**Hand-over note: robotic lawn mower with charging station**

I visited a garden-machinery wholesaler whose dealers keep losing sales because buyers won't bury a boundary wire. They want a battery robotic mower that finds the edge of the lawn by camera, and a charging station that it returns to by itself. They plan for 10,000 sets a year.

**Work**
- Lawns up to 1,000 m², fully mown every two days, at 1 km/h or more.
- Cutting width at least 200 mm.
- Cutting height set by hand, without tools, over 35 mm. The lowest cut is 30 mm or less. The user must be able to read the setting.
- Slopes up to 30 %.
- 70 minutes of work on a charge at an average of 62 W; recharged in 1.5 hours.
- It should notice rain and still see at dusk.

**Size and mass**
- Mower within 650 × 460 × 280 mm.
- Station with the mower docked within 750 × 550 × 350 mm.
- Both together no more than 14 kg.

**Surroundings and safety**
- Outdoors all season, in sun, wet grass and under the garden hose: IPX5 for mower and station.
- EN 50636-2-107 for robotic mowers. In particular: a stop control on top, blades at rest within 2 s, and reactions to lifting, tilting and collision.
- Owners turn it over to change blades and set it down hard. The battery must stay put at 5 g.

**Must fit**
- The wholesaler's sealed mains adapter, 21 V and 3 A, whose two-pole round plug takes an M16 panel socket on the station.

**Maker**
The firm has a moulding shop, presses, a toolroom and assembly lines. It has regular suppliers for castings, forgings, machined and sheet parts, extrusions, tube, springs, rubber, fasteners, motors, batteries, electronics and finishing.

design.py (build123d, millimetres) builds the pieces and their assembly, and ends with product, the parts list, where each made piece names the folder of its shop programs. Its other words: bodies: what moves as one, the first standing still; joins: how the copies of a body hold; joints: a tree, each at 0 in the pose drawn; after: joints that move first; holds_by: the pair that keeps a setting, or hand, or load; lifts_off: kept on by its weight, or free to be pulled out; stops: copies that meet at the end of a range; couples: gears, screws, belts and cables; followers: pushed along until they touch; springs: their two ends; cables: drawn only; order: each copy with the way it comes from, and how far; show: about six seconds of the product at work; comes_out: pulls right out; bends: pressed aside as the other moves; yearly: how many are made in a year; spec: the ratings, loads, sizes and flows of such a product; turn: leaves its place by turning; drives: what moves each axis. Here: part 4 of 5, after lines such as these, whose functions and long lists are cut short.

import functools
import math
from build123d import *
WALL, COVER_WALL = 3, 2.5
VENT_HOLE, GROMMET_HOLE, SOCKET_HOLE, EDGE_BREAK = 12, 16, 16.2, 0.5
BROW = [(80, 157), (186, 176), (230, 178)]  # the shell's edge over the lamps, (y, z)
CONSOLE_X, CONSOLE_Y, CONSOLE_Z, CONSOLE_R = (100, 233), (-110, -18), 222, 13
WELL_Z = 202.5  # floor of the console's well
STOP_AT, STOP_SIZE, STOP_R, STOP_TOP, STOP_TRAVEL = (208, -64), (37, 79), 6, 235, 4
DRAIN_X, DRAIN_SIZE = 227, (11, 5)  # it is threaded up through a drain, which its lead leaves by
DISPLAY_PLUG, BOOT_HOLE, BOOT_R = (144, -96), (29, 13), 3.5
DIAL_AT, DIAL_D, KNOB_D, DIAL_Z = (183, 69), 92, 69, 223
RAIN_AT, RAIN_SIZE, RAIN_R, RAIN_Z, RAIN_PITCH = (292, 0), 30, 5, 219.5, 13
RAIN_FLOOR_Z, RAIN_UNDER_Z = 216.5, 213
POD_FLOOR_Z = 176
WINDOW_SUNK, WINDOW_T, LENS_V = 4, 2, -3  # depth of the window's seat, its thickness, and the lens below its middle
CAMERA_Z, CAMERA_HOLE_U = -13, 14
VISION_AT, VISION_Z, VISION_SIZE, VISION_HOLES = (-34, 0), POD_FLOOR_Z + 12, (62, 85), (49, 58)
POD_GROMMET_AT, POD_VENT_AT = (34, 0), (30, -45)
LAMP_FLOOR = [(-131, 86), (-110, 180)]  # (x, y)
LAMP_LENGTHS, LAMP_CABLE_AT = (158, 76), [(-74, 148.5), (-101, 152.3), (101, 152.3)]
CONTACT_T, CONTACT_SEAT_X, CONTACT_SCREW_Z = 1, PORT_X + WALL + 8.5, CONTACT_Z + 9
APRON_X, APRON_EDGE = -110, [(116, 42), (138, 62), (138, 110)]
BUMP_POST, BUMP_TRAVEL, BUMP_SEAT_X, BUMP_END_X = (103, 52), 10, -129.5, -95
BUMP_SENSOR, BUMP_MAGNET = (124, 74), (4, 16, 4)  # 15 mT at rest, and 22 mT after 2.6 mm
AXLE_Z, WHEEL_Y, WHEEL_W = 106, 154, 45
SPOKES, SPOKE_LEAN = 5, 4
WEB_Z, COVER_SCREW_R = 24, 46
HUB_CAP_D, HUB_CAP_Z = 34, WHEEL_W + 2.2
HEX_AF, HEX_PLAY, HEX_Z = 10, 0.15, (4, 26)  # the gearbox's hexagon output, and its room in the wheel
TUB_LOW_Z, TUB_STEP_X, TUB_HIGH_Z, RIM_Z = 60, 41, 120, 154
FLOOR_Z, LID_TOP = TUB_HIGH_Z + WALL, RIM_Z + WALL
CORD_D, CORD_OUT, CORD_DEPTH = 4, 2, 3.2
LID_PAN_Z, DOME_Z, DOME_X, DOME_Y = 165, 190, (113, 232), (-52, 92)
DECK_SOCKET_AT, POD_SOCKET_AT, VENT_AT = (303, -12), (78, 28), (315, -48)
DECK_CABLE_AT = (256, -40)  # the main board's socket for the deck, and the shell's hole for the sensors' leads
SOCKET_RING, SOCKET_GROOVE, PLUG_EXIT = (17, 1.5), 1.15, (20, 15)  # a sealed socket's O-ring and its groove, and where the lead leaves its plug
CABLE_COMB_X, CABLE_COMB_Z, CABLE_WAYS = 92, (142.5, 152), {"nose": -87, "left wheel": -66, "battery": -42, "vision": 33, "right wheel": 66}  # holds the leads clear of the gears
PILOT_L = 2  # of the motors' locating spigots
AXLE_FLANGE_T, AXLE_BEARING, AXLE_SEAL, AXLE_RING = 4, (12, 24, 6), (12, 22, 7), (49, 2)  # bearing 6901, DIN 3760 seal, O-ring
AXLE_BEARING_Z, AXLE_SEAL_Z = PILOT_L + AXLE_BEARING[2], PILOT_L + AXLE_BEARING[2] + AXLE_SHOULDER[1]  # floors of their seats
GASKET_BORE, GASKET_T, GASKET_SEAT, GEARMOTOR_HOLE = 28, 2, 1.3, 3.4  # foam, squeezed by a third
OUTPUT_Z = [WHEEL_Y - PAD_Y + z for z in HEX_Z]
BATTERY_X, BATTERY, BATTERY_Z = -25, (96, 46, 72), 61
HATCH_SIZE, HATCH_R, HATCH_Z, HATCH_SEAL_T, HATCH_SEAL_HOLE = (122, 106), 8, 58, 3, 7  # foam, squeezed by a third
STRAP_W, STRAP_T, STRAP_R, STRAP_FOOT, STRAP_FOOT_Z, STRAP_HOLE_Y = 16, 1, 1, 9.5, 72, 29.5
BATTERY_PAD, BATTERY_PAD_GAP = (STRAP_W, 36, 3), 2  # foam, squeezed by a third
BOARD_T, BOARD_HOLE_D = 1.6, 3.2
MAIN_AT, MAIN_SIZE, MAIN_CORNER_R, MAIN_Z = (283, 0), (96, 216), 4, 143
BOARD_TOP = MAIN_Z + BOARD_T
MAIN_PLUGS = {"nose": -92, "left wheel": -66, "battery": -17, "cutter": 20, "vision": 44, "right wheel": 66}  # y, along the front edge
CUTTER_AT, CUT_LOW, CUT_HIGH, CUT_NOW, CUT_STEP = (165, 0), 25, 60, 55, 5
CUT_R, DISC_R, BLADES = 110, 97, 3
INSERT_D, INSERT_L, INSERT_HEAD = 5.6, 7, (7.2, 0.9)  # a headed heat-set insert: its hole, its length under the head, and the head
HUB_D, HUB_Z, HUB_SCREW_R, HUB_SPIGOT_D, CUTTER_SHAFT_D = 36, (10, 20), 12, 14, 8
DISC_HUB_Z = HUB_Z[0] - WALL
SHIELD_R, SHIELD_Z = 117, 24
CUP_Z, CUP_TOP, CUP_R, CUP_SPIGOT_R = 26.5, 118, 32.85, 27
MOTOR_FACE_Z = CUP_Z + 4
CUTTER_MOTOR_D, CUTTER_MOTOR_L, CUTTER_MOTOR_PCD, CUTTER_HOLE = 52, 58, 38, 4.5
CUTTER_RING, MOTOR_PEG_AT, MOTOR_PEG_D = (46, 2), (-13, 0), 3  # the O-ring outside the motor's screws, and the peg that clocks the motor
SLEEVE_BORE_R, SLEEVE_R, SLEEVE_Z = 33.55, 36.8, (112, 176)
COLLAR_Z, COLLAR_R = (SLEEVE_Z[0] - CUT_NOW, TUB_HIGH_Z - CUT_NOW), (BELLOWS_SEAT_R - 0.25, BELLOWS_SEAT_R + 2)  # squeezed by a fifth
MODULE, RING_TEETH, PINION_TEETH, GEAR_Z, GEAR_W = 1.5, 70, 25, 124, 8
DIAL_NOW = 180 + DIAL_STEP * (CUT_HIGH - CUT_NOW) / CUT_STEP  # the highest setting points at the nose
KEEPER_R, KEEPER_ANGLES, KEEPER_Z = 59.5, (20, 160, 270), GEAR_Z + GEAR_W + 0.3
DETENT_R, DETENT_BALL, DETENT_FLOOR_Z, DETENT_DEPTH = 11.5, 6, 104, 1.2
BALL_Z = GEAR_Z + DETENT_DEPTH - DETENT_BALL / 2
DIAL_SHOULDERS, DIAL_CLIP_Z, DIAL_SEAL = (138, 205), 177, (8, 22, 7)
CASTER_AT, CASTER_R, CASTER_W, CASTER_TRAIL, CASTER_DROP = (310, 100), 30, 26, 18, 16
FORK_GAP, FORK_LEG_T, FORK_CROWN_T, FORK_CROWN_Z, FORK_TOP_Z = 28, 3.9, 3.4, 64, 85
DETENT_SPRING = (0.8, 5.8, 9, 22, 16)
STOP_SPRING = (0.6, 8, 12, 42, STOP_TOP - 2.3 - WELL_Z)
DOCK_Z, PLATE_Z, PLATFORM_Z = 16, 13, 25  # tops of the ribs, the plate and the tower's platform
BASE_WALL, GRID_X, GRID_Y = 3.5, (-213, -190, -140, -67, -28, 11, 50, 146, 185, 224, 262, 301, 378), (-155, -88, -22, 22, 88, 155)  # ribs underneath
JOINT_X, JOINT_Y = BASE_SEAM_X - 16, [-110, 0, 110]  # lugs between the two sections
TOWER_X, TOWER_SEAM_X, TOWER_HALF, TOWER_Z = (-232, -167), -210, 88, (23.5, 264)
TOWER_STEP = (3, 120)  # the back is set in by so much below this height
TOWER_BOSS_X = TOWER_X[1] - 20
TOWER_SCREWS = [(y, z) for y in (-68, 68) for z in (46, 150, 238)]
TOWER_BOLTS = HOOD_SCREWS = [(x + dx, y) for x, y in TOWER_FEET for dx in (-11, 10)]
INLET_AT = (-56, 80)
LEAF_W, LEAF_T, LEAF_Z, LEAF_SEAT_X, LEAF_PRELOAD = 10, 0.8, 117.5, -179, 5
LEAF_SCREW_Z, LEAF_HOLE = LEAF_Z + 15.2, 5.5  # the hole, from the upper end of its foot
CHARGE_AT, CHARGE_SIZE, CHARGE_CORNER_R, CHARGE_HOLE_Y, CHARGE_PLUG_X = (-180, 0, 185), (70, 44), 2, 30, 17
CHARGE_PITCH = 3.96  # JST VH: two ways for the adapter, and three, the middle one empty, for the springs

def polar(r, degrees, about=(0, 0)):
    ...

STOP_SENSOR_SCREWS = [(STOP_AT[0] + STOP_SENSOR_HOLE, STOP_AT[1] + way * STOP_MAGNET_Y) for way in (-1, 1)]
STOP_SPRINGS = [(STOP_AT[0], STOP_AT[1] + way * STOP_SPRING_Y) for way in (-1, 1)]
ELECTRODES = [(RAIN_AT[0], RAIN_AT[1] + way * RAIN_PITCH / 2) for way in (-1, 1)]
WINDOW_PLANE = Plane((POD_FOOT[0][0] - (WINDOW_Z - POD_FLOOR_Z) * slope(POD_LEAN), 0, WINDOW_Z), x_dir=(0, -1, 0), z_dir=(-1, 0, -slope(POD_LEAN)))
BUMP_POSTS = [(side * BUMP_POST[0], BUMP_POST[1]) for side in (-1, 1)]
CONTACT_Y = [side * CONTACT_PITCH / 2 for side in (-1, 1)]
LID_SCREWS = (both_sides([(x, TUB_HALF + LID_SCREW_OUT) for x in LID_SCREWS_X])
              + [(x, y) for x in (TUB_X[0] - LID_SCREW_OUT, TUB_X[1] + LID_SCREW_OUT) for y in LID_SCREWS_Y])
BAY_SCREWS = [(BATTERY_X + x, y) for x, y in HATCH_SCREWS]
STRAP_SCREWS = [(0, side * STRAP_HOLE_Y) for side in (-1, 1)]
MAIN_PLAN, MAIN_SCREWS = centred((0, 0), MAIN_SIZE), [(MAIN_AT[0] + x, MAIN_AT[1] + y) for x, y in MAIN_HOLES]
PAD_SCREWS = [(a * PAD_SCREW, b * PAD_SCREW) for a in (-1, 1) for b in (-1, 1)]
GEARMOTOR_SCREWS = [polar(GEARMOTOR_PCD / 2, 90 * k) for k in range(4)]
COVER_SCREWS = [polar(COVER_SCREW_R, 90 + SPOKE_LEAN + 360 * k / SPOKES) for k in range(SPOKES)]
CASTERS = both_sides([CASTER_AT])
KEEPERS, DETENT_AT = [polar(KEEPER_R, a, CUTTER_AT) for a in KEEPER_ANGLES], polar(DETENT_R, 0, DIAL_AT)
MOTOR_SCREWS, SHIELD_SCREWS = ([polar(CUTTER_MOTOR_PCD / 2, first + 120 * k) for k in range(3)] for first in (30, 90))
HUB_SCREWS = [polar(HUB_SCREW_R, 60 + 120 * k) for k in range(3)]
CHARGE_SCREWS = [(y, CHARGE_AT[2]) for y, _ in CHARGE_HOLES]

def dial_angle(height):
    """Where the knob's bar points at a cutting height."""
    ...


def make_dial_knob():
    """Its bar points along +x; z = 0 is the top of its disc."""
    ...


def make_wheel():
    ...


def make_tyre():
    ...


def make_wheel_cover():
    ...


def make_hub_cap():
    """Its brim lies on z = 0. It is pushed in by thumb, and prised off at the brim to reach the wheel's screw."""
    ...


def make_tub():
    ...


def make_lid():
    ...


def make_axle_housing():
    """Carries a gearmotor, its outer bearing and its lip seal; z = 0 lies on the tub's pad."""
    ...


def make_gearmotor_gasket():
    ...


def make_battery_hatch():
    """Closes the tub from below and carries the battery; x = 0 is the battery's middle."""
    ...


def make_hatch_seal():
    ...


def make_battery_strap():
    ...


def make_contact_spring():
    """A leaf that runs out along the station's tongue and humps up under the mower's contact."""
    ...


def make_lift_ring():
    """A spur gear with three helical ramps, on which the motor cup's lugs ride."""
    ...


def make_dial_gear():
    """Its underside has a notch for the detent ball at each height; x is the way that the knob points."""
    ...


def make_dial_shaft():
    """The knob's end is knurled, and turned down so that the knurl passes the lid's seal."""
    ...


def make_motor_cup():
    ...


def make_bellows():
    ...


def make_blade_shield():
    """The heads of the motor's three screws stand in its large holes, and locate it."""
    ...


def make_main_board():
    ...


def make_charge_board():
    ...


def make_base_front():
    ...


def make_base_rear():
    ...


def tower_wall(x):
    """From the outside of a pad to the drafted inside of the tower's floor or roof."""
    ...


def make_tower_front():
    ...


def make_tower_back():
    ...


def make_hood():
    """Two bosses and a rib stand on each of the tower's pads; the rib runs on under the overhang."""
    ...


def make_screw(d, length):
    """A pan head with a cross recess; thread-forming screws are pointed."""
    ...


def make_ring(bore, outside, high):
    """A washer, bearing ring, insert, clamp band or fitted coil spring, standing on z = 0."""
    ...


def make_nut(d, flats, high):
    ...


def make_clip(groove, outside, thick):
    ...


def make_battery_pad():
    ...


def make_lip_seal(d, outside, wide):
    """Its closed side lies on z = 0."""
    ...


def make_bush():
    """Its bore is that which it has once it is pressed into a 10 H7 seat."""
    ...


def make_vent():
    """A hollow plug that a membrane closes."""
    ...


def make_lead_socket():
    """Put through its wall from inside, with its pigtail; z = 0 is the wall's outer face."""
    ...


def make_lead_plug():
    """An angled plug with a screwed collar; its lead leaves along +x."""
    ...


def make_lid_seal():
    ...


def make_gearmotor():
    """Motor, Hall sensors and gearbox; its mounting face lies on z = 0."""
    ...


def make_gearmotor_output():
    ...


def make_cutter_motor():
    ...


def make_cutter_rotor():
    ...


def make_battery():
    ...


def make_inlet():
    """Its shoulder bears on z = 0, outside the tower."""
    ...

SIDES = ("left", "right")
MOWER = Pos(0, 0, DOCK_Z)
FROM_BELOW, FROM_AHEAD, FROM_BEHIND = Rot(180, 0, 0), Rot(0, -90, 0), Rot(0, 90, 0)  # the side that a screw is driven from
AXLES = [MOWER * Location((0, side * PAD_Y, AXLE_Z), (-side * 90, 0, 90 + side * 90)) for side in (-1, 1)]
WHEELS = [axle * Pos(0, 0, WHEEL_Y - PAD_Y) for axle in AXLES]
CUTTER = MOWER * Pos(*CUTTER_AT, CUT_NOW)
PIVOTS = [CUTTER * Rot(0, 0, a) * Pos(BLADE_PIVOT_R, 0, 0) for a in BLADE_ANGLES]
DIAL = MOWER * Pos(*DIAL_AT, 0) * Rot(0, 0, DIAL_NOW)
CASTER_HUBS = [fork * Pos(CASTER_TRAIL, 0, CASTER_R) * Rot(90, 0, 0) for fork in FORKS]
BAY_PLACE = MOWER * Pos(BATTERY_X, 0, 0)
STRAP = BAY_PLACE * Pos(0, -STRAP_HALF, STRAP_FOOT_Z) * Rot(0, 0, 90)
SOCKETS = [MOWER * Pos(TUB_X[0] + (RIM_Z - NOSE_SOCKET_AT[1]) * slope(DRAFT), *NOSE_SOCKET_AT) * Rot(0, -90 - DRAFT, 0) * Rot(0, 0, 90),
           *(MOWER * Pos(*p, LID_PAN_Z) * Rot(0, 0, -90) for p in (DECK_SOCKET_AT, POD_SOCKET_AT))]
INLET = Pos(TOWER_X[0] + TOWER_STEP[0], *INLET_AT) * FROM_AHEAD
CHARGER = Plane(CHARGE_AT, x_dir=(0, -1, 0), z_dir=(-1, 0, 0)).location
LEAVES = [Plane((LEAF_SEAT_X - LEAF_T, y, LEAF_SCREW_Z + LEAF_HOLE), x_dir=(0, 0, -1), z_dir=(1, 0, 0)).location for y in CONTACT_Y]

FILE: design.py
def wing_lamp(side):
    (x0, y0), (x1, y1) = LAMP_FLOOR
    rise = (BROW[1][1] - BROW[0][1]) / (BROW[1][0] - BROW[0][0]) * 1.2
    return MOWER * Plane(((x0 + x1) / 2, side * (y0 + y1) / 2, 160), x_dir=(x1 - x0, side * (y1 - y0), rise * (y1 - y0)), z_dir=(y0 - y1, side * (x1 - x0), 0)).location


def coil(spring):
    wire, outside, *_, fitted = spring
    return make_ring(outside - 2 * wire, outside, fitted)


# ======== The product

GREEN, SILVER, BLACK, GREY = "#8fd818 plastic", "#d6d7da paint", "#1e1e20 plastic", "#343436 plastic"
ABOVE, BELOW, AHEAD, BEHIND = [0, 0, 1], [0, 0, -1], [-1, 0, 0], [1, 0, 0]
OUTWARD, INWARD = [[0, -1, 0], [0, 1, 0]], [[0, 1, 0], [0, -1, 0]]
SOCKET_WAYS = [[round(v, 4) for v in place.z_axis.direction] for place in SOCKETS]


def made(folder, material, finish, **more):
    return {"folder": folder, "material": material, "finish": finish, **more}


def stainless(size):
    return {"bought": size, "material": "stainless steel 304", "finish": "stainless steel"}


def unit(name, material, finish, grams, **more):
    return {"bought": name, "material": material, "finish": finish, "grams": grams, **more}


def tapped(d, pitch, places, start, end):
    return [{"male": False, "d": d, "pitch": pitch, "from": [*p, start], "to": [*p, end]} for p in places]


def copies(name, count, group=0):
    """The names of count copies; group counts whole sets of them from 0."""
    return [f"{name}-{group * count + k + 1}" for k in range(count)]


def one_each(group, *names):
    return [f"{name}-{group + 1}" for name in names]


def put(what, way=None, travel=40):
    return {"put": what if isinstance(what, list) else [what], **({"from": way, "travel": travel} if way else {})}


def fitted(name, steps, way, travel):
    """Built aside as a group, then put in."""
    return [{"group": name, "steps": steps}, put("@" + name, way, travel)]


def at(x, y, z):
    """A point of the mower, as it stands in the station."""
    return [x, y, z + DOCK_Z]


def lead(d, colour, points, first=None, last=None, body="mower", riding=0):
    """A cable through points of a body; first and last are its headings at the ends, and so many points ride with the cutter."""
    spots = [Vector(p) + Vector(0, 0, 0 if body == "station" else DOCK_Z) for p in points]
    runs = [(b - a).normalized() for a, b in zip(spots, spots[1:])]
    ways = [Vector(first or runs[0]), *(a + b for a, b in zip(runs, runs[1:])), Vector(last or runs[-1])]
    return {"d": d, "finish": colour + " rubber",
            "through": [["cutter" if k < riding else body, list(spot), [round(v, 2) for v in way.normalized()]] for k, (spot, way) in enumerate(zip(spots, ways))]}


def plug(name):
    """Inside a socket on the main board's front edge."""
    return MAIN_AT[0] - MAIN_SIZE[0] / 2 + 4, MAIN_PLUGS[name], BOARD_TOP + 4


def comb(name):
    """In its notch of the tub's cable comb."""
    return CABLE_COMB_X, CABLE_WAYS[name], CABLE_COMB_Z[0] + 4.5


def on_socket(k, *point):
    """A point of a sealed socket or its plug."""
    return tuple(round(v, 1) for v in (MOWER.inverse() * SOCKETS[k] * Pos(point)).position)


def nose_lead(d, colour, k, tail, last, rise=0, shared=6):
    """One of the leads that run side by side from the nose's plug, through so many points of a loop that lets the nose swing open."""
    dx, out = polar(2.3, 60 * k) if k < 6 else (0, 0)
    loop = [(on_socket(0, PLUG_EXIT[0], 0, PLUG_EXIT[1]), 90), ((-104, 0, 132), 90), ((-99, 38, 130), 90), ((-99, 60, 110), 0), ((-99, 38, 90), -90), ((-99, 10, 90), -90)]
    return lead(d, colour, [(x + dx, *polar(out + rise, a, (y, z))) for (x, y, z), a in loop[:shared]] + [(x + rise, y, z + rise) for x, y, z in tail], OUTWARD[1], last)


def lamp_leads(k, tail, shared=6):
    return [nose_lead(1.1, colour, k, tail, AHEAD, rise, shared) for colour, rise in (("red", 0.56), ("black", -0.56))]


def deck_lead(d, colour, aside, tail, last):
    """One of the leads that run side by side from the deck's plug, round a loop that lets the top be lifted."""
    loop = [(on_socket(1, PLUG_EXIT[0], 0, PLUG_EXIT[1]), 0), ((309, -62, 180), 0), ((300, -94, 180), -45), ((270, -105, 180), -90)]
    return lead(d, colour, [(*polar(aside[0], a, (x, y)), z + aside[1]) for (x, y, z), a in loop] + tail, OUTWARD[0], last)


def socket_steps(k):
    """The socket and its pigtail come from inside, and the nut from outside."""
    socket, ring, nut = one_each(k, "Lead socket", "Socket ring", "Socket nut")
    return [*fitted(f"socket {k + 1}", [put(socket), put(ring, SOCKET_WAYS[k])], [-v for v in SOCKET_WAYS[k]], 20), put(nut, SOCKET_WAYS[k], 20)]


def wheel_parts(k):
    return one_each(k, "Gearmotor output", "Axle bearing inner", "Wheel", "Tyre", "Wheel cover", "Wheel washer", "Wheel screw", "Hub cap") + copies("Cover screw", SPOKES, k)


def caster_steps(k):
    fork, stem, wheel, axle, clip, stem_clip, magnet = one_each(k, "Caster fork", "Caster stem", "Caster wheel", "Caster axle", "Axle clip", "Stem clip", "Lift magnet")
    steps = [put(fork), put(stem, ABOVE), put(wheel, BELOW, 70), put(axle, OUTWARD[0], 50), put(clip, AHEAD, 15)]
    return [*fitted(SIDES[k] + " caster", steps, BELOW, 90), put(stem_clip, AHEAD, 15), put(magnet, ABOVE, 10), put(one_each(k, "Caster cap"), ABOVE, 25)]


def axle_steps(k):
    """A sleeve backs the bearing's inner ring through the empty seal seat while the shaft goes in; the seal comes last, over a thimble."""
    steps = [put(one_each(k, "Axle housing")), put(one_each(k, "Axle bearing outer", "Axle bearing inner"), INWARD[k]), put(one_each(k, "Axle O-ring", "Gearmotor gasket"), INWARD[k]),
             put(one_each(k, "Gearmotor", "Gearmotor output"), INWARD[k], 70), put(copies("Gearmotor screw", 4, k), OUTWARD[k]), put(one_each(k, "Axle seal"), OUTWARD[k], 50)]
    return [*fitted(SIDES[k] + " drive", steps, OUTWARD[k], 120), put(copies("Axle screw", 4, k), OUTWARD[k])]


def wheel_steps(k):
    # the tyre is moulded onto its wheel beforehand
    steps = [put(one_each(k, "Wheel")), put(one_each(k, "Tyre"), OUTWARD[k], 60), put(one_each(k, "Wheel cover"), OUTWARD[k]), put(copies("Cover screw", SPOKES, k), INWARD[k])]
    return [*fitted(SIDES[k] + " wheel", steps, OUTWARD[k], 70), *(put(name, OUTWARD[k]) for name in one_each(k, "Wheel washer", "Wheel screw", "Hub cap"))]


GEARMOTOR = "brushless geared motor 42 mm, 150:1, 18 V 12 W, 30 rpm, 2.5 N m, Hall sensors, 10 mm hexagon output"
CUTTER_MOTOR = "brushless motor 52 mm, 18 V 65 W, 3100 rpm, 0.2 N m, Hall sensors, two sealed ball bearings, keyed 8 mm shaft, six M4 holes and a dowel hole in its face"
LARGE_WASHER = unit("large or penny washer ISO7093 M5, 15 x 1", "stainless steel 304", "stainless steel", 1.2)
INLET_SOCKET = "sealed panel socket M16, 2 pins, 24 V 5 A, for the 21 V 3 A mains adapter"

PIECES = {
    "Shell": made("shell", "ASA", GREEN),
    "Top panel": made("top_panel", "ASA", SILVER),
    "Pod cap": made("pod_cap", "ASA", SILVER),
    "Pod housing": made("pod_housing", "PC-ABS", BLACK),
    "Camera window": made("camera_window", "PC", GREY),
    "Nose": made("nose", "ASA", GREY),
    "Light lens": made("light_lens", "PC", "clear"),
    "Bumper comb": made("bumper_comb", "PP", GREY),
    "Skirt": made("skirt", "PP", GREY),
    "Console": made("console", "ASA", BLACK),
    "Console seal": made("console_seal", "foam", "black rubber"),
    "Keypad": made("keypad", "PET", GREY),
    "Display window": made("display_window", "PET", "clear"),
    "Key mat": made("key_mat", "rubber CR", "#56585c rubber"),
    "Stop button": made("stop_button", "ASA", "#d81418 plastic"),
    "Dial scale": made("dial_scale", "ASA", BLACK),
    "Dial knob": made("dial_knob", "ASA", BLACK),
    "Rain holder": made("rain_holder", "ASA", BLACK),
    "Wheel": made("wheel", "PP-GF30", GREY),
    "Tyre": made("tyre", "TPE", "#2a2a2c rubber"),
    "Wheel cover": made("wheel_cover", "ASA", GREY),
    "Hub cap": made("hub_cap", "PP", GREY),
    "Tub": made("tub", "PP-GF30", BLACK),
    "Lid": made("lid", "PP-GF30", BLACK),
    "Axle housing": made("axle_housing", "PA6-GF30", BLACK),
    "Battery hatch": made("battery_hatch", "PP-GF30", BLACK),
    "Hatch seal": made("hatch_seal", "foam", "black rubber"),  # all the foam seals are closed-cell EPDM
    "Gearmotor gasket": made("gearmotor_gasket", "foam", "black rubber"),
    "Battery strap": made("battery_strap", "galvanised steel DX51D", "zinc steel"),
    "Charging contact": made("charging_contact", "brass C260", "nickel"),
    "Lift ring": made("lift_ring", "acetal (POM)", "white plastic"),
    "Dial gear": made("dial_gear", "PA6", "#e6e0cc plastic"),
    "Dial shaft": made("dial_shaft", "stainless steel 303", "stainless steel"),
    "Motor cup": made("motor_cup", "PA6-GF30", BLACK),
    "Bellows": made("bellows", "rubber EPDM", "black rubber"),
    "Blade shield": made("blade_shield", "PP", BLACK),
    "Disc hub": made("disc_hub", "aluminium 6061-T6", "aluminium", threads=tapped(4, 0.7, HUB_SCREWS, *HUB_Z)),
    "Blade disc": made("blade_disc", "PA6-GF30", BLACK),
    "Blade": made("blade", "stainless steel 420", "stainless steel"),
    "Caster fork": made("caster_fork", "PA6-GF30", BLACK),
    "Caster wheel": made("caster_wheel", "PA6", GREY),
    "Caster stem": made("caster_stem", "stainless steel 304", "stainless steel"),
    "Caster axle": made("caster_axle", "stainless steel 304", "stainless steel"),
    "Detent spring": made("detent_spring", "stainless steel 304", "stainless steel"),
    "Stop spring": made("stop_spring", "stainless steel 304", "stainless steel"),
    "Bumper spring": made("bumper_spring", "stainless steel 304", "blackened steel"),
    "Main board": made("main_board", "FR4", "green"),
    "Display board": made("display_board", "FR4", "green"),
    "Charge board": made("charge_board", "FR4", "green"),
    "Base front": made("base_front", "PP-GF30", BLACK),
    "Base rear": made("base_rear", "PP-GF30", BLACK),
    "Tower front": made("tower_front", "ASA", GREY),
    "Tower back": made("tower_back", "ASA", GREY),
    "Hood": made("hood", "ASA", GREEN),
    "Contact spring": made("contact_spring", "phosphor bronze", "nickel", flexible=True),
    "Gearmotor": unit(GEARMOTOR, "steel", "zinc steel", 600, threads=tapped(3, 0.5, GEARMOTOR_SCREWS, 0, -8)),
    "Gearmotor output": unit(GEARMOTOR, "steel", "steel", 55, threads=tapped(5, 0.8, [(0, 0)], OUTPUT_Z[1], OUTPUT_Z[1] - 14)),
    "Cutter motor": unit(CUTTER_MOTOR, "steel", "aluminium", 490, threads=tapped(4, 0.7, MOTOR_SCREWS + SHIELD_SCREWS, MOTOR_FACE_Z, MOTOR_FACE_Z + 8)),
    "Cutter rotor": unit(CUTTER_MOTOR, "steel", "steel", 42, threads=tapped(4, 0.7, [(0, 0)], DISC_HUB_Z + 0.5, DISC_HUB_Z + 10.5)),
    "Battery": unit("lithium battery pack 20 V (18 V nominal) 4.0 Ah, 5S2P 18650, with protection, thermistor and keyed plug", "ABS", "#2a5db0 plastic", 640),
    "Vision module": unit("vision computer module 5 V 4 W with WiFi, Bluetooth and heat sink", "FR4", "green", 70),
    "Camera": unit("camera module 3.3 V 0.4 W with sealed M12 wide-angle lens", "FR4", "black plastic", 14),
    "LCD": unit("graphic LCD 1.8 inch, 3.3 V, with backlight", "glass", "#7c7670 plastic", 12),
    "Centre lamp": unit(f"LED strip 5 V 1 W white, coated, 4 x {LAMP_LENGTHS[0]}", "FR4", "white plastic", 2),
    "Wing lamp": unit(f"LED strip 5 V 0.5 W white, coated, 4 x {LAMP_LENGTHS[1]}", "FR4", "white plastic", 1),
    "Bump sensor": unit("potted Hall switch 3.3 V, on at 22 mT and off at 17 mT, with screw tab and lead", "PA6", "black plastic", 3),
    "Stop sensor": unit("potted Hall switch 3.3 V, 20 x 10 x 4, push-pull, on at 22 mT and off at 17 mT, with lead", "PA6", "black plastic", 2),
    "Lead socket": unit("sealed panel socket M16 x 1, IP67, 12 pins, 2 of them 5 A, keyed, with pigtail", "PA6", "black plastic", 7,
                        threads=[{"male": True, "d": d, "pitch": 1, "from": [0, 0, start], "to": [0, 0, end]} for d, start, end in ((16, -WALL, 4.5), (14, 4.5, 10))]),
    "Lead plug": unit("sealed angled cable plug, IP67, 12 pins, 2 of them 5 A, keyed, with M14 x 1 collar", "PA6", "black plastic", 8, threads=tapped(14, 1, [(0, 0)], 4.5, 11)),
    "Socket ring": {"bought": "ORING 17x1.5"},
    "Inlet": unit(INLET_SOCKET, "PA6", "black plastic", 9, threads=[{"male": True, "d": 16, "pitch": 1, "from": [0, 0, 0], "to": [0, 0, -12]}]),
    **dict.fromkeys(["Inlet nut", "Socket nut"], unit("panel nut M16 x 1", "PA6", "black plastic", 1, threads=tapped(16, 1, [(0, 0)], 0, 4))),
    "Axle bearing outer": {"bought": "BEARING 6901"},
    "Axle bearing inner": {"bought": "BEARING 6901"},
    "Axle seal": unit("rotary shaft seal 12 x 22 x 7, type AS, nbr", "rubber", "black rubber", 4.1),
    "Dial seal": unit("rotary shaft seal 8 x 22 x 7, type A, nbr", "rubber", "black rubber", 4.5),
    "Axle O-ring": {"bought": "ORING 49x2"},
    "Cutter O-ring": {"bought": "ORING 46x2"},
    "Lid seal": unit("EPDM round cord 4 mm, 50 Shore A, spliced into a ring", "rubber EPDM", "#e8e8e8 rubber", 19),
    "Pod seal": unit("self-adhesive closed-cell EPDM foam strip 3 x 3", "foam", "black rubber", 1),
    "Grommet": unit("sealing harness grommet, angled, moulded onto its lead, for a 16 mm hole in a 3 mm panel", "rubber", "black rubber", 4),
    "Plug boot": unit("sealing harness boot, moulded round its plug, for a 29 x 13 hole in a 2.5 mm panel", "rubber", "black rubber", 2),
    "Vent": unit("push-in pressure and sound vent for a 12 mm hole, with a waterproof membrane", "rubber", "black rubber", 1),
    "Bellows clamp": unit("stepless ear clamp 77 x 7", "stainless steel 304", "stainless steel", 8, flexible=True),
    "Caster bush": unit("flanged plain bush 8 x 10 x 10, flange 15, plastic", "filled pa6 with solid lubricant", "dark grey plastic", 0.55),
    "Caster cap": unit("push-on rubber end cap 22 x 19", "rubber", "black rubber", 1.7),
    "Battery pad": unit("self-adhesive EPDM foam strip 16 x 3, 36 long", "foam", "black rubber", 0.3),
    "Shaft key": unit("parallel key DIN6885 A 2 x 2 x 8, steel C45", "steel C45", "steel", 0.2),
    "Blade screw": unit("mower blade screw M4 x 6 with a 5 x 0.9 shoulder and a locking patch", "stainless steel 304", "stainless steel", 1.6, threads=[{"male": True, "d": 4, "pitch": 0.7, "from": [0, 0, -0.9], "to": [0, 0, -6.9]}]),
    "Blade insert": unit("headed heat-set insert M4 x 7.9, knurled 6.3, for a 5.6 hole", "brass C360", "brass", 0.9, threads=tapped(4, 0.7, [(0, 0)], 0, INSERT_HEAD[1] + INSERT_L)),
    "Ring terminal": unit("crimp ring terminal M4, uninsulated, 0.5-1.5 mm2", "copper", "tin", 0.7),
    "Detent ball": stainless("BALL 6"),
    "Tower nut": stainless("ISO7040 M5"),
    "Electrode nut": stainless("ISO4032 M4"),
    "Hub washer": unit("thick washer DIN7349 M4, 12 x 1.6", "stainless steel 304", "stainless steel", 1.2),
    "Axle clip": stainless("DIN6799 5"),
    **dict.fromkeys(["Stem clip", "Dial clip"], stainless("DIN6799 7")),
    "Lift magnet": {"bought": "MAGNET 8x3"},
    "Stop magnet": {"bought": "MAGNET 6x3"},
    "Bump magnet": unit("ring magnet 16 x 4 x 4, magnetised along, neodymium", "neodymium magnet", "nickel", 5.7),
    **dict.fromkeys(["Wheel washer", "Keeper washer", "Bumper washer", "Tower washer"], LARGE_WASHER),
    **dict.fromkeys(["Board screw", "Scale screw", "Camera screw", "Vision screw", "Contact screw", "Sensor screw", "Switch screw", "Magnet screw", "Leaf screw", "Charge screw"], stainless("TAPPING 2.9x9.5")),
    "Console screw": stainless("TAPPING 2.9x16"),
    **dict.fromkeys(["Lid screw", "Skirt screw", "Hatch screw", "Strap screw", "Cover screw", "Pod screw", "Joint screw", "Tower screw", "Hood screw", "Shell screw", "Panel screw"], stainless("TAPPING 3.5x13")),
    "Keeper screw": stainless("TAPPING 4.2x9.5"),
    **dict.fromkeys(["Axle screw", "Nose screw", "Bumper screw"], stainless("TAPPING 4.2x13")),
    # The machine screws that turn or shake have a thread-locking patch, as the blade screws do
    "Gearmotor screw": stainless("ISO7045 M3x10"),
    **dict.fromkeys(["Cutter screw", "Disc screw", "Rain electrode"], stainless("ISO7045 M4x12")),
    **dict.fromkeys(["Motor screw", "Hub screw"], stainless("ISO7045 M4x10")),
    "Wheel screw": stainless("ISO7045 M5x12"),
    "Tower bolt": stainless("ISO7045 M5x16"),
}

TOWER_STEPS = [put("Tower front-1"), put(copies("Contact spring", 2), AHEAD, 90), put(copies("Leaf screw", 2), AHEAD), put("Charge board-1", AHEAD), put(copies("Charge screw", 2), AHEAD),
               put("Hood-1", ABOVE), put(copies("Hood screw", 4), BELOW, 16)]
STATION_STEPS = [put("Base front-1"), put("Base rear-1", BEHIND), put(copies("Joint screw", 3), ABOVE), *fitted("tower", TOWER_STEPS, ABOVE, 30),
                 put(copies("Tower bolt", 4), BELOW), put(copies("Tower washer", 4), ABOVE, 12), put(copies("Tower nut", 4), ABOVE, 12),
                 *fitted("tower back", [put("Tower back-1"), put("Inlet-1", AHEAD), put("Inlet nut-1", BEHIND)], AHEAD, 60), put(copies("Tower screw", 6), AHEAD, 60)]
CUTTER_STEPS = [
    put("Detent spring-1", ABOVE, 90), put("Detent ball-1", ABOVE, 70), put("Lift ring-1", ABOVE, 70), put(copies("Keeper washer", 3), ABOVE), put(copies("Keeper screw", 3), ABOVE),
    *fitted("dial shaft", [put("Dial shaft-1"), put("Dial gear-1", BELOW), put("Dial clip-1", [-math.cos(math.radians(DIAL_NOW)), -math.sin(math.radians(DIAL_NOW)), 0], 15)], ABOVE, 80),
    *fitted("cutter", [put(["Cutter motor-1", "Cutter rotor-1"]), put("Shaft key-1", BEHIND, 10), *fitted("cup", [put("Motor cup-1"), put("Cutter O-ring-1", ABOVE, 100)], BELOW, 130),
                       put(copies("Motor screw", 3), BELOW)], ABOVE, 130)]
DISC_STEPS = [  # with the mower on its back, the cup rests on the lid's posts
    *fitted("bellows", [put("Bellows-1"), put("Bellows clamp-1", ABOVE, 20)], BELOW, 80), put("Blade shield-1", BELOW, 60), put(copies("Cutter screw", 3), BELOW),
    put("Disc hub-1", BELOW), put("Hub washer-1", BELOW), put("Hub screw-1", BELOW),
    *fitted("disc", [put("Blade disc-1"), put(copies("Blade insert", BLADES), BELOW), put(copies("Blade", BLADES), BELOW), put(copies("Blade screw", BLADES), BELOW)], BELOW, 40),
    put(copies("Disc screw", 3), BELOW)]
BATTERY_STEPS = [put("Battery hatch-1"), put("Hatch seal-1", ABOVE), put("Battery-1", ABOVE),
                 *fitted("strap", [put("Battery strap-1"), put("Battery pad-1", BELOW, 80)], ABOVE, 80), put(copies("Strap screw", 2), ABOVE, 80)]
NOSE_STEPS = [put("Nose-1"), put(copies("Charging contact", 2), BEHIND, 50), put(copies("Contact screw", 2), BEHIND), put(copies("Bump sensor", 2), BEHIND), put(copies("Sensor screw", 2), BEHIND),
              put(["Centre lamp-1", *copies("Wing lamp", 2)], AHEAD), put("Light lens-1", AHEAD)]
WINDOW_OUT = list(WINDOW_PLANE.z_dir)
POD_STEPS = [put("Pod housing-1"), put(["Grommet-1", "Vent-2"], BELOW), put("Pod seal-1", ABOVE), put("Vision module-1", ABOVE, 90), put(copies("Vision screw", 4), ABOVE, 90),
             *fitted("camera", [put("Camera window-1"), put("Camera-1", list(-WINDOW_PLANE.z_dir)), put(copies("Camera screw", 2), list(-WINDOW_PLANE.z_dir))], WINDOW_OUT, 50)]
TOP_STEPS = [
    put("Top panel-1"), put("Dial scale-1", ABOVE), put(copies("Scale screw", 2), ABOVE),
    put("Rain holder-1", ABOVE), put(copies("Rain electrode", 2), ABOVE), put(copies("Ring terminal", 2), BELOW), put(copies("Electrode nut", 2), BELOW),
    *fitted("display", [put("Display board-1"), put("LCD-1", ABOVE)], ABOVE, 40), put(copies("Stop sensor", 2), ABOVE), put(copies("Switch screw", 2), ABOVE), put(copies("Stop spring", 2), ABOVE),
    *fitted("button", [put("Stop button-1"), put(copies("Stop magnet", 2), BELOW)], ABOVE, 40),
    *fitted("console", [put("Console-1"), put(["Key mat-1", "Console seal-1"], BELOW), put("Display window-1", ABOVE), put("Keypad-1", ABOVE)], ABOVE, 40), put(copies("Console screw", 5), BELOW), put("Plug boot-1", BELOW),
    *fitted("pod", POD_STEPS, BELOW, 80), put(copies("Pod screw", 4), BELOW, 80), put("Pod cap-1", ABOVE), put("Shell-1", BELOW, 100), put(copies("Panel screw", 6), BELOW)]
MOWER_STEPS = [
    put("Tub-1"), put(copies("Caster bush", 2), ABOVE), put(copies("Caster bush", 2, 1), BELOW), *socket_steps(0), *caster_steps(0), *caster_steps(1), *CUTTER_STEPS, *axle_steps(0), *axle_steps(1),
    *fitted("battery", BATTERY_STEPS, BELOW, 100), put(copies("Hatch screw", 6), BELOW), put("Main board-1", ABOVE), put(copies("Board screw", 6), ABOVE), put("Lid seal-1", ABOVE),
    *fitted("lid", [put("Lid-1"), *socket_steps(1), *socket_steps(2), put(["Vent-1", "Dial seal-1"], ABOVE)], ABOVE, 90), put(copies("Lid screw", len(LID_SCREWS)), ABOVE),
    put("Lead plug-1", SOCKET_WAYS[0], 15), *fitted("nose", NOSE_STEPS, AHEAD, 50), put(copies("Nose screw", 3), AHEAD, 60), put(copies("Bumper spring", 2), AHEAD),
    *fitted("bumper", [put("Bumper comb-1"), put(copies("Bump magnet", 2), BEHIND), put(copies("Magnet screw", 2), BEHIND)], AHEAD, 60), put(copies("Bumper washer", 2), BEHIND, 15), put(copies("Bumper screw", 2), BEHIND, 20),
    put("Skirt-1", ABOVE, 200), put(copies("Skirt screw", 6), ABOVE), put(copies("Lead plug", 3)[1:], ABOVE, 15), *fitted("top", TOP_STEPS, ABOVE, 100), put(copies("Shell screw", 8), BELOW, 70),
    *DISC_STEPS, put("Dial knob-1", ABOVE), *wheel_steps(0), *wheel_steps(1)]


def placed_by(steps):
    """All copies that these steps put."""
    return [name for step in steps for name in (placed_by(step["steps"]) if "group" in step else step["put"]) if name[0] != "@"]


MOVING = {
    **{f"{side} wheel": wheel_parts(k) for k, side in enumerate(SIDES)},
    **{f"{side} caster": one_each(k, "Caster fork", "Caster stem", "Caster axle", "Axle clip", "Stem clip", "Lift magnet") for k, side in enumerate(SIDES)},
    **{f"{side} caster wheel": one_each(k, "Caster wheel") for k, side in enumerate(SIDES)},
    "dial": one_each(0, "Dial knob", "Dial shaft", "Dial gear", "Dial clip"),
    "detent": ["Detent ball-1"],
    "lift ring": ["Lift ring-1"],
    "cutter": one_each(0, "Motor cup", "Cutter O-ring", "Cutter motor", "Blade shield") + copies("Motor screw", 3) + copies("Cutter screw", 3),
    "disc": one_each(0, "Cutter rotor", "Shaft key", "Disc hub", "Hub washer", "Hub screw", "Blade disc") + copies("Disc screw", 3) + copies("Blade insert", BLADES) + copies("Blade screw", BLADES),
    **{f"blade {k + 1}": one_each(k, "Blade") for k in range(BLADES)},
    "bumper": ["Bumper comb-1", *copies("Bump magnet", 2), *copies("Magnet screw", 2), *copies("Bumper washer", 2), *copies("Bumper screw", 2)],
    "stop button": ["Stop button-1", *copies("Stop magnet", 2)],
}
DIAL_RANGE = [dial_angle(CUT_HIGH) - DIAL_NOW, dial_angle(CUT_LOW) - DIAL_NOW]

CABLES = [
    lead(5, "red", [(-62, -6, BATTERY_Z + BATTERY[2]), (-60, 16, 146), (-38, 38, 148), (-6, 34, 148), (20, 4, 147), (52, -26, 147), comb("battery"), (125, -56, 147), (165, -60, 147), (200, -38, 148),
                    (219, -20, 148.6), plug("battery")], (0, 1, 1.2), BEHIND),
    *(lead(4.5, "black", [(14.6, side * 48, AXLE_Z + 14.6), (36, side * 51, 138), comb(name), (130, side * 72, 147), (175, side * 76 + 4, 148), (210, side * 70 + 2, 148.5), plug(name)], (1, 0, 1), BEHIND)
      for side, name in ((-1, "left wheel"), (1, "right wheel"))),
    lead(5, "black", [(170, -17, CUT_NOW + MOTOR_FACE_Z + CUTTER_MOTOR_L), (151, -13, 153), (146, 4, 162), (160, 18, 173), (180, 20, 181.5), (198, 20, 182.5), (214, 20, 166.5), (230, 20, 149.6), plug("cutter")],
         (-1, -0.1, 0.7), (1, 0, -0.1), riding=3),
    # the pigtails of the three sealed sockets; those in the lid are long enough to be plugged in while it is held above the dial's shaft
    lead(6, "black", [plug("nose"), (190, -92, 148), comb("nose"), (20, -76, 143), (-45, -58, 135), on_socket(0, 0, 0, -9)], AHEAD, AHEAD),
    lead(1.2, "grey", [(*DECK_CABLE_AT, BOARD_TOP + 6), (DECK_CABLE_AT[0] + 7, DECK_CABLE_AT[1], 158.5), (274, -22, 159), (270, 20, 159), (268, 66, 159), (286, 84, 159), (303, 64, 159), (303, 20, 158.5), on_socket(1, -7, 0, -7.3)], ABOVE, OUTWARD[0]),
    lead(4, "grey", [plug("vision"), (205, 49, 148), (165, 54, 147), (125, 46, 146), comb("vision"), (66, 37, 143), (45, 24, 137), (42, 2, 135), (58, -13, 135), (75, -5, 137), (78, 10, 139), (78, 23, 144), on_socket(2, 0, 0, -9)], AHEAD, ABOVE),

    lead(4, "grey", [on_socket(2, PLUG_EXIT[0], 0, PLUG_EXIT[1]), (83, -16, 181), (97, -42, 181), (92, -66, 178), (70, -64, 173), (63, -38, 171), (60, -14, 171), (POD_GROMMET_AT[0] + GROMMET_HOLE / 2 + 2, 0, 171.5)], OUTWARD[0], AHEAD),
    lead(4, "grey", [(*POD_GROMMET_AT, POD_FLOOR_Z + 5), (POD_GROMMET_AT[0] - 15, 0, 196), (VISION_AT[0] + 29.5, 0, 192.5)], ABOVE, AHEAD),
    lead(1, "white", [(-64, 0, VISION_Z + BOARD_T + 0.5), (-80, 0, 193), (-94, 0, 203), (-104, 0, 208.5), tuple(WINDOW_PLANE.from_local_coords((0, LENS_V, CAMERA_Z - WINDOW_SUNK - BOARD_T)))], AHEAD, WINDOW_OUT),
    deck_lead(4, "grey", (1.6, 0), [(236, -98, 179), (200, -76, 178), (174, -86, 178), (155, -95, 181), (*DISPLAY_PLUG, WELL_Z - COVER_WALL - 3.5)], ABOVE),
    *(deck_lead(1.4, "white", (-2.2, way * 0.8), [(252, -92, 180 + way), (254 + way, -68, 180), (258 + way, -46, 186), (DECK_CABLE_AT[0] + 3 + way, -38, 198), (261 + way * 1.5, -27, 207), (265 + way * 1.5, y - 6, 210.5),
                                                  (RAIN_AT[0] - 15, y, RAIN_UNDER_Z - 2)], BEHIND) for way, (_, y) in zip((1, -1), ELECTRODES)),
    *(deck_lead(2, "blue", (-1, way * 2.4), [(246, -92, 180 + way * 2), (246, -68, 178 + way * 2), *rise, (DRAIN_X + 10, y, 196.5), (DRAIN_X + 1.5, y, 200.5), (x + 4, y, WELL_Z + 2)], AHEAD) for way, (x, y), rise in zip((-1, 1), STOP_SENSOR_SCREWS, (
        [(246, -44, 178), (255, -33, 185), (256, -38, 194), (255, -52, 197.5), (252, -74, 197)], [(254, -53, 181), (259, -45, 187), (252, -44, 195)]))),
    nose_lead(2.2, "black", 5, [(-99, -22, 92), (-100, -38, 104), (-101, -33, 118), (CONTACT_SEAT_X + CONTACT_T, CONTACT_Y[0] - 5, 118)], (-1, 0.8, 0)),
    nose_lead(2.2, "red", 0, [(-97, -12, 92), (-97, -24, 106), (-99, -12, 121), (-102, 2, 122), (CONTACT_SEAT_X + CONTACT_T, CONTACT_Y[1] - 5, 118)], (-1, 0.8, 0)),
    *lamp_leads(6, [(-99, -45, 92), (-102, -70, 112), (-110, -74, 140), (-122, *LAMP_CABLE_AT[0]), (LAMP_FLOOR[0][0], *LAMP_CABLE_AT[0])]),
    *lamp_leads(2, [(-101, -50, 90), (-103, -84, 112), (-108, -98, 144), (-118, *LAMP_CABLE_AT[1]), (-127.6, *LAMP_CABLE_AT[1])]),
    *lamp_leads(1, [(-111, 66, 138), (-113, 92, 150), (-118, *LAMP_CABLE_AT[2]), (-127.6, *LAMP_CABLE_AT[2])], 3),
    nose_lead(2, "blue", 3, [(-102, -50, 87), (-101, -85, 98), (-103, -112, 101), (-104, -BUMP_SENSOR[0], 92), (-104, -BUMP_SENSOR[0], BUMP_SENSOR[1] + 7)], BELOW),
    nose_lead(2, "blue", 4, [(-102, 80, 120), (-103, 112, 104), (-104, BUMP_SENSOR[0], 92), (-104, BUMP_SENSOR[0], BUMP_SENSOR[1] + 7)], BELOW, shared=3),
    *(lead(2.2, colour, [(TOWER_X[0] + TOWER_STEP[0] + 12, INLET_AT[0] + way * 2, INLET_AT[1]), (-203, -52 + way * 2, 95), (-198, -36 + way * 2, 135), (-193, -22 + way * 2.5, 156),
                         (CHARGE_AT[0] - 4.5, way * 2 - CHARGE_PLUG_X, CHARGE_AT[2] - 10)], BEHIND, ABOVE, "station") for way, colour in ((-1, "red"), (1, "black"))),
    *(lead(2.2, colour, [(CHARGE_AT[0] - 4.5, way * CHARGE_PITCH + CHARGE_PLUG_X, CHARGE_AT[2] - 10), (-188, (CHARGE_PLUG_X + y) / 2, 151), (-184, y, 142), (LEAF_SEAT_X - LEAF_T - 1, y, LEAF_SCREW_Z + 4)], BELOW, body="station")
      for way, y, colour in zip((-1, 1), CONTACT_Y, ("black", "red"))),
]

BACK_OUT, MOWN = 450, 350
WHEEL_ARC, CASTER_ARC = math.pi * (WHEEL_Y + WHEEL_W / 2), math.pi * math.hypot(*CASTER_AT)
CASTER_BEARING = round(math.degrees(math.atan2(CASTER_AT[1], CASTER_AT[0])))


def driven(out, turn, wheel_runs, swivels, caster_run):
    """The joints' values once the wheels have run so far."""
    move = {"travel.slide": out, "travel.turn": turn}
    for side, run, swivel in zip(SIDES, wheel_runs, swivels):
        move |= {f"{side} wheel": round(math.degrees(run / AXLE_Z)), f"{side} caster.turn": swivel, f"{side} caster wheel": -round(math.degrees(caster_run / CASTER_R))}
    return move


product = {
    "name": "Wire-free vision lawn mower with charging station",
    "yearly": 10000,
    "pieces": PIECES,
    "bodies": {"station": placed_by(STATION_STEPS), "mower": [name for name in placed_by(MOWER_STEPS) if not any(name in body for body in MOVING.values())], **MOVING},
    "joins": [
        *([name, "Tub-1", "press"] for name in copies("Caster bush", 4)), ["Vent-1", "Lid-1", "snap"], *([name, "Pod housing-1", "snap"] for name in ("Grommet-1", "Vent-2")),
        ["Plug boot-1", "Top panel-1", "snap"], ["Dial seal-1", "Lid-1", "press"],
        # each axle bearing's inner ring is only a push fit on its shaft
        *([*one_each(k, a, b), how] for k in range(2) for a, b, how in (
            ("Axle seal", "Axle housing", "press"), ("Axle bearing outer", "Axle housing", "press"), ("Axle bearing inner", "Gearmotor output", "press"), ("Tyre", "Wheel", "overmould"),
            ("Hub cap", "Wheel cover", "snap"), ("Caster stem", "Caster fork", "press"), ("Lift magnet", "Caster stem", "glue"))),
        *([name, "Blade disc-1", "press"] for name in copies("Blade insert", BLADES)),  # knurled, and melted in
        *([name, "Stop button-1", "glue"] for name in copies("Stop magnet", 2)), *([name, "Tub-1", "press"] for name in copies("Caster cap", 2)), ["Battery pad-1", "Battery strap-1", "glue"],
        *([name, "Nose-1", "glue"] for name in ("Light lens-1", "Centre lamp-1", *copies("Wing lamp", 2))),
        ["Dial knob-1", "Dial shaft-1", "press"],  # the knurl's crests bite all along the seat; they aren't drawn
        ["Pod cap-1", "Top panel-1", "glue"], ["Pod seal-1", "Pod housing-1", "glue"], ["Camera window-1", "Pod housing-1", "glue"], ["Camera-1", "Camera window-1", "glue"],
        *([name, "Console-1", "glue"] for name in ("Keypad-1", "Display window-1", "Key mat-1", "Console seal-1")),
        ["LCD-1", "Display board-1", "solder"], ["Bellows clamp-1", "Bellows-1", "clamp"], ["Bellows-1", "Tub-1", "clamp"]],
    "joints": [
        {"name": "travel", "type": "turn-slide", "on": "station", "moves": "mower", "at": at(0, 0, 0), "axis": BEHIND, "about": ABOVE, "range": {"slide": [0, BACK_OUT + MOWN], "turn": [-180, 180]}, "after": {"travel.slide": BACK_OUT},
         "comes_out": True, "lifts_off": True},
        *({"name": f"{side} wheel", "type": "hinge", "on": "mower", "moves": f"{side} wheel", "at": list(axle.position), "axis": [0, 1, 0]} for side, axle in zip(SIDES, AXLES)),
        *({"name": f"{side} caster", "type": "turn-slide", "on": "mower", "moves": f"{side} caster", "at": at(*p, FORK_TOP_Z), "axis": ABOVE, "range": {"slide": [-CASTER_DROP, 0]}} for side, p in zip(SIDES, CASTERS)),
        *({"name": f"{side} caster wheel", "type": "hinge", "on": f"{side} caster", "moves": f"{side} caster wheel", "at": list(hub.position), "axis": [0, 1, 0]} for side, hub in zip(SIDES, CASTER_HUBS)),
        {"name": "dial", "type": "hinge", "on": "mower", "moves": "dial", "at": at(*DIAL_AT, GEAR_Z), "axis": ABOVE, "range": DIAL_RANGE, "holds_by": ["Detent ball-1", "Dial gear-1"]},
        {"name": "detent", "type": "slide", "on": "mower", "moves": "detent", "at": at(*DETENT_AT, BALL_Z), "axis": ABOVE, "range": [-1.5, 0.2]},
        {"name": "lift ring", "type": "hinge", "on": "mower", "moves": "lift ring", "at": at(*CUTTER_AT, GEAR_Z), "axis": ABOVE},
        {"name": "cutting height", "type": "slide", "on": "mower", "moves": "cutter", "at": at(*CUTTER_AT, SLEEVE_Z[0]), "axis": ABOVE, "range": [CUT_LOW - CUT_NOW - 0.5, CUT_HIGH - CUT_NOW + 0.5]},
        {"name": "disc", "type": "hinge", "on": "cutter", "moves": "disc", "at": at(*CUTTER_AT, CUT_NOW + MOTOR_FACE_Z), "axis": ABOVE},
        *({"name": f"blade {k + 1}", "type": "hinge", "on": "disc", "moves": f"blade {k + 1}", "at": list(pivot.position), "axis": ABOVE} for k, pivot in enumerate(PIVOTS)),
        {"name": "bumper", "type": "slide", "on": "mower", "moves": "bumper", "at": at(BUMP_END_X, 0, BUMP_POST[1]), "axis": BEHIND, "range": [0, BUMP_TRAVEL]},
        {"name": "stop button", "type": "slide", "on": "mower", "moves": "stop button", "at": at(*STOP_AT, CONSOLE_Z), "axis": BELOW, "range": [0, STOP_TRAVEL]}],
    "stops": [
        {"joint": "travel.slide", "at": 0, "between": ["Nose-1", "Tower front-1"]},
        *({"joint": "dial", "at": end, "between": ["Dial knob-1", "Dial scale-1"]} for end in DIAL_RANGE),
        *({"joint": f"{side} caster.slide", "at": end, "between": pair} for k, side in enumerate(SIDES)
          for end, pair in ((0, [f"Caster fork-{k + 1}", f"Caster bush-{k + 3}"]), (-CASTER_DROP, one_each(k, "Stem clip", "Caster bush")))),
        {"joint": "bumper", "at": 0, "between": ["Bumper washer-1", "Nose-1"]}, {"joint": "bumper", "at": BUMP_TRAVEL, "between": ["Bumper comb-1", "Nose-1"]},
        {"joint": "stop button", "at": 0, "between": ["Stop button-1", "Console-1"]}, {"joint": "stop button", "at": STOP_TRAVEL, "between": ["Stop button-1", "Top panel-1"]}],
    "couples": [{"follows": "lift ring", "drive": "dial", "ratio": -PINION_TEETH / RING_TEETH, "between": ["Lift ring-1", "Dial gear-1"]}],
    "followers": [{"joint": "cutting height", "between": ["Motor cup-1", "Lift ring-1"], "toward": -1}, {"joint": "detent", "between": ["Detent ball-1", "Dial gear-1"], "toward": 1},
                  # off the station the casters rest on the lawn, and drop only when the mower is lifted
                  *({"joint": f"{side} caster.slide", "between": [f"Caster wheel-{k + 1}", "Base rear-1"], "toward": -1} for k, side in enumerate(SIDES))],
    "springs": [
        {"copy": "Detent spring-1", "from": ["mower", at(*DETENT_AT, DETENT_FLOOR_Z)], "to": ["detent", at(*DETENT_AT, DETENT_FLOOR_Z + DETENT_SPRING[-1])]},
        *({"copy": name, "from": ["mower", at(*p, WELL_Z)], "to": ["stop button", at(*p, WELL_Z + STOP_SPRING[-1])]} for name, p in zip(copies("Stop spring", 2), STOP_SPRINGS)),
        *({"copy": name, "from": ["mower", at(APRON_X, *p)], "to": ["bumper", at(BUMP_SEAT_X, *p)]} for name, p in zip(copies("Bumper spring", 2), BUMP_POSTS)),
        # the bellows is a seal that stretches; the cutter's weight pulls it down
        {"copy": "Bellows-1", "from": ["mower", at(*CUTTER_AT, TUB_HIGH_Z)], "to": ["cutter", at(*CUTTER_AT, CUT_NOW + CUP_Z)]}],
    "bends": [one_each(k, "Contact spring", "Charging contact") for k in range(2)],
    "drives": [
        *({"joint": f"{side} wheel", "by": one_each(k, "Gearmotor", "Gearmotor output"), "rated": 2.5, "peak": 5, "speed": 180} for k, side in enumerate(SIDES)),
        {"joint": "disc", "by": ["Cutter motor-1", "Cutter rotor-1"], "rated": 0.2, "peak": 0.3, "speed": 18600}],
    # Electrics
    # Pack rail, 15 to 21 V, 10 A fuse: from the battery (thermistor on the third core) through the main switch, a MOSFET that the power key turns on and the controller holds on.
    #   Switched off, nothing draws from the battery. It feeds three bridges, each a DRV8320 gate driver that commutates from the Hall leads, six 30 V MOSFETs and a shunt.
    #   Each wheel motor takes 0.9 A rated and 1.8 A peak; the cutter 4.5 A rated and 6.8 A peak. Each motor's cable has three phases and five Hall leads.
    # Charge rail, 21 V 3 A: adapter, station inlet, charge board, contact springs, nose contacts, nose plug, blocking diode, charge switch, shunt, pack rail.
    #   The adapter limits current and voltage. The controller opens the charge switch when the pack is full, under 0 C or over 45 C.
    #   Until the controller runs, the station's voltage turns on the charge switch and the main switch, so a mower that is off or flat wakes in the station.
    #   The station keeps its springs dead until it finds the mower's 4k7 across them. The leads are soldered to the contacts and the springs; the joints aren't drawn
    # 5 V, 2 A step-down: vision module (0.8 A, through the pod plug, with the camera on its flat cable) and the three lamps (0.4 A, switched by one transistor, through the nose plug).
    # 3.3 V, 0.3 A: controller, accelerometer, lift sensors over the casters, the two bump sensors, and through the deck plug the display board, stop sensors and rain electrodes.
    # Either stop sensor, a broken lead to one, or both casters dropping clears a latch, which brakes all three motors at once and, once they stand, shuts their gate drivers off.
    #   Only the OK key sets it again; the controller can clear it, but not set it.
    # There are no brakes and no fans: the bridges stop the motors by shorting their windings.
    # The battery's lead has a loop, and a plug that is reached once the hatch is lowered; that plug isn't drawn
    "cables": CABLES,
    # in use, six pegs through its holes hold the base to the lawn; they aren't drawn
    "order": [*STATION_STEPS, *fitted("mower", MOWER_STEPS, BEHIND, 650)],
    "show": [
        {"light": True, "seconds": 0.5},
        {"move": {"dial": dial_angle(CUT_LOW + CUT_STEP) - DIAL_NOW}, "seconds": 1},
        {"move": driven(BACK_OUT, 0, (BACK_OUT, BACK_OUT), (-180, -180), BACK_OUT), "seconds": 1.5},
        {"move": driven(BACK_OUT, 180, (BACK_OUT + WHEEL_ARC, BACK_OUT - WHEEL_ARC), (-90 - CASTER_BEARING, CASTER_BEARING - 90), BACK_OUT + CASTER_ARC), "seconds": 1.8},
        {"move": {**driven(BACK_OUT + MOWN, 180, (BACK_OUT + WHEEL_ARC - MOWN, BACK_OUT - WHEEL_ARC - MOWN), (0, 0), BACK_OUT + CASTER_ARC + MOWN), "disc": -2880}, "seconds": 1.6, "steady": True},
        {"move": {"bumper": BUMP_TRAVEL, "stop button": STOP_TRAVEL, "disc": -3060}, "seconds": 0.4}],
    "spec": {"grams": 12600,  # 10 kg for the mower, and an estimated 2.6 kg for the station
             "volts": 21, "watts": 62, "ip": 5, "run_hours": 1.17,
             "work": [{"drive": "dial", "by": "hand", "out": "cutting height", "travel": CUT_HIGH - CUT_LOW, "newtons": 10}]},
}

if __name__ == "__main__":
    short, medium, stout = make_screw(2.9, 9.5), make_screw(3.5, 13), make_screw(4.2, 13)
    washer, bush, clip, panel_nut = make_ring(5.3, 15, 1), make_bush(), make_clip(7, 14, 0.9), make_nut(16, 19, 4)

    def each(part, places):
        return [place * part for place in places]

    def on_mower(points, z, turn=Location()):
        return [MOWER * Pos(p[0], p[1], z) * turn for p in points]

    def on_nose(points, x, turn):
        return [MOWER * Pos(x, *p) * turn for p in points]

    def within(frames, points=((0, 0),), z=0, turn=Location()):
        return [frame * Pos(*p, z) * turn for frame in frames for p in points]

    assembly = Compound(children=[
        Location() * make_base_front(),  # Base front-1
        Location() * make_base_rear(),  # Base rear-1
        *each(medium, [Pos(JOINT_X, y, PLATE_Z) for y in JOINT_Y]),  # Joint screw
        Location() * make_tower_front(),  # Tower front-1
        Location() * make_tower_back(),  # Tower back-1
        Location() * make_hood(),  # Hood-1
        *each(medium, [Pos(*p, TOWER_Z[1] - tower_wall(p[0])) * FROM_BELOW for p in HOOD_SCREWS]),  # Hood screw
        *each(make_screw(5, 16), [Pos(*p, TOWER_Z[0] - BASE_WALL) * FROM_BELOW for p in TOWER_BOLTS]),  # Tower bolt
        *each(washer, [Pos(*p, TOWER_Z[0] + tower_wall(p[0] + 7)) for p in TOWER_BOLTS]),  # Tower washer
        *each(make_nut(5, 8, 6.2), [Pos(*p, TOWER_Z[0] + tower_wall(p[0] + 7) + 1) for p in TOWER_BOLTS]),  # Tower nut
        *each(medium, [Pos(TOWER_BOSS_X - COVER_WALL, *p) * FROM_AHEAD for p in TOWER_SCREWS]),  # Tower screw
        *each(make_contact_spring(), LEAVES),  # Contact spring
        *each(short, within(LEAVES, [(LEAF_HOLE, 0)], 0, FROM_BELOW)),  # Leaf screw
        CHARGER * make_charge_board(),  # Charge board-1
        *each(short, [Pos(CHARGE_AT[0] - BOARD_T, *p) * FROM_AHEAD for p in CHARGE_SCREWS]),  # Charge screw
        INLET * make_inlet(),  # Inlet-1
        INLET * Pos(0, 0, -COVER_WALL - 4) * panel_nut,  # Inlet nut-1

        MOWER * make_tub(),  # Tub-1
        MOWER * Pos(0, 0, RIM_Z - CORD_DEPTH / 2) * make_lid_seal(),  # Lid seal-1
        MOWER * make_lid(),  # Lid-1
        *each(medium, on_mower(LID_SCREWS, LID_TOP)),  # Lid screw
        *each(make_lead_socket(), SOCKETS),  # Lead socket
        *each(Solid.make_torus(sum(SOCKET_RING) / 2, SOCKET_RING[1] / 2), within(SOCKETS, z=-WALL - SOCKET_GROOVE / 2)),  # Socket ring
        *each(panel_nut, SOCKETS),  # Socket nut
        *each(make_lead_plug(), SOCKETS),  # Lead plug
        *each(make_vent(), on_mower([VENT_AT], LID_PAN_Z) + on_mower([POD_VENT_AT], POD_FLOOR_Z, FROM_BELOW)),  # Vent
        MOWER * Pos(*MAIN_AT, MAIN_Z) * make_main_board(),  # Main board-1
        *each(short, on_mower(MAIN_SCREWS, BOARD_TOP)),  # Board screw
        BAY_PLACE * make_battery_hatch(),  # Battery hatch-1
        BAY_PLACE * Pos(0, 0, (HATCH_Z + TUB_LOW_Z - HATCH_SEAL_T) / 2) * make_hatch_seal(),  # Hatch seal-1
        *each(medium, on_mower(BAY_SCREWS, HATCH_Z - WALL, FROM_BELOW)),  # Hatch screw
        BAY_PLACE * Pos(0, 0, BATTERY_Z) * make_battery(),  # Battery-1
        BAY_PLACE * Pos(0, 0, BATTERY_Z + BATTERY[2] + BATTERY_PAD_GAP - BATTERY_PAD[2]) * make_battery_pad(),  # Battery pad-1
        STRAP * make_battery_strap(),  # Battery strap-1
        *each(medium, within([BAY_PLACE], STRAP_SCREWS, STRAP_FOOT_Z + STRAP_T)),  # Strap screw

        *each(make_axle_housing(), AXLES),  # Axle housing
        *each(Solid.make_torus(sum(AXLE_RING) / 2, AXLE_RING[1] / 2), within(AXLES, z=0.75)),  # Axle O-ring
        *each(stout, within(AXLES, PAD_SCREWS, AXLE_FLANGE_T)),  # Axle screw
        *each(make_ring(19, AXLE_BEARING[1], AXLE_BEARING[2]), within(AXLES, z=PILOT_L)),  # Axle bearing outer
        *each(make_ring(AXLE_BEARING[0], 15.8, AXLE_BEARING[2]), within(AXLES, z=PILOT_L)),  # Axle bearing inner
        *each(make_lip_seal(*AXLE_SEAL), within(AXLES, z=AXLE_SEAL_Z + AXLE_SEAL[2], turn=FROM_BELOW)),  # Axle seal
        *each(make_gearmotor_gasket(), within(AXLES, z=(GASKET_SEAT - GASKET_T) / 2)),  # Gearmotor gasket
        *each(make_gearmotor(), AXLES),  # Gearmotor
        *each(make_gearmotor_output(), AXLES),  # Gearmotor output
        *each(make_screw(3, 10), within(AXLES, GEARMOTOR_SCREWS, AXLE_FLANGE_T)),  # Gearmotor screw
        *each(make_wheel(), WHEELS),  # Wheel
        *each(make_tyre(), WHEELS),  # Tyre
        *each(make_wheel_cover(), WHEELS),  # Wheel cover
        *each(medium, within(WHEELS, COVER_SCREWS, WEB_Z, FROM_BELOW)),  # Cover screw
        *each(washer, within(WHEELS, z=HEX_Z[1] + WALL)),  # Wheel washer
        *each(make_screw(5, 12), within(WHEELS, z=HEX_Z[1] + WALL + 1)),  # Wheel screw
        *each(make_hub_cap(), within(WHEELS, z=HUB_CAP_Z)),  # Hub cap

        MOWER * Pos(*CUTTER_AT, 0) * make_lift_ring(),  # Lift ring-1
        *each(washer, on_mower(KEEPERS, KEEPER_Z)),  # Keeper washer
        *each(make_screw(4.2, 9.5), on_mower(KEEPERS, KEEPER_Z + 1)),  # Keeper screw
        DIAL * make_dial_gear(),  # Dial gear-1
        DIAL * make_dial_shaft(),  # Dial shaft-1
        DIAL * Pos(0, 0, DIAL_CLIP_Z + 0.03) * clip,  # Dial clip-1
        MOWER * Pos(*DIAL_AT, DOME_Z - 1) * FROM_BELOW * make_lip_seal(*DIAL_SEAL),  # Dial seal-1
        DIAL * Pos(0, 0, DIAL_Z) * make_dial_knob(),  # Dial knob-1
        MOWER * Pos(*DETENT_AT, DETENT_FLOOR_Z) * coil(DETENT_SPRING),  # Detent spring-1
        MOWER * Pos(*DETENT_AT, BALL_Z) * Solid.make_sphere(DETENT_BALL / 2),  # Detent ball-1
        CUTTER * make_motor_cup(),  # Motor cup-1
        CUTTER * make_bellows(),  # Bellows-1
        CUTTER * Pos(0, 0, COLLAR_Z[0] + 0.6) * make_ring(2 * COLLAR_R[1] - 0.3, 2 * COLLAR_R[1] + 0.9, 7),  # Bellows clamp-1
        CUTTER * make_blade_shield(),  # Blade shield-1
        CUTTER * Pos(0, 0, MOTOR_FACE_Z - 0.75) * Solid.make_torus(sum(CUTTER_RING) / 2, CUTTER_RING[1] / 2),  # Cutter O-ring-1
        CUTTER * make_cutter_motor(),  # Cutter motor-1
        CUTTER * make_cutter_rotor(),  # Cutter rotor-1
        *each(make_screw(4, 10), within([CUTTER], MOTOR_SCREWS, CUP_Z, FROM_BELOW)),  # Motor screw
        *each(make_screw(4, 12), within([CUTTER], SHIELD_SCREWS, SHIELD_Z, FROM_BELOW)),  # Cutter screw
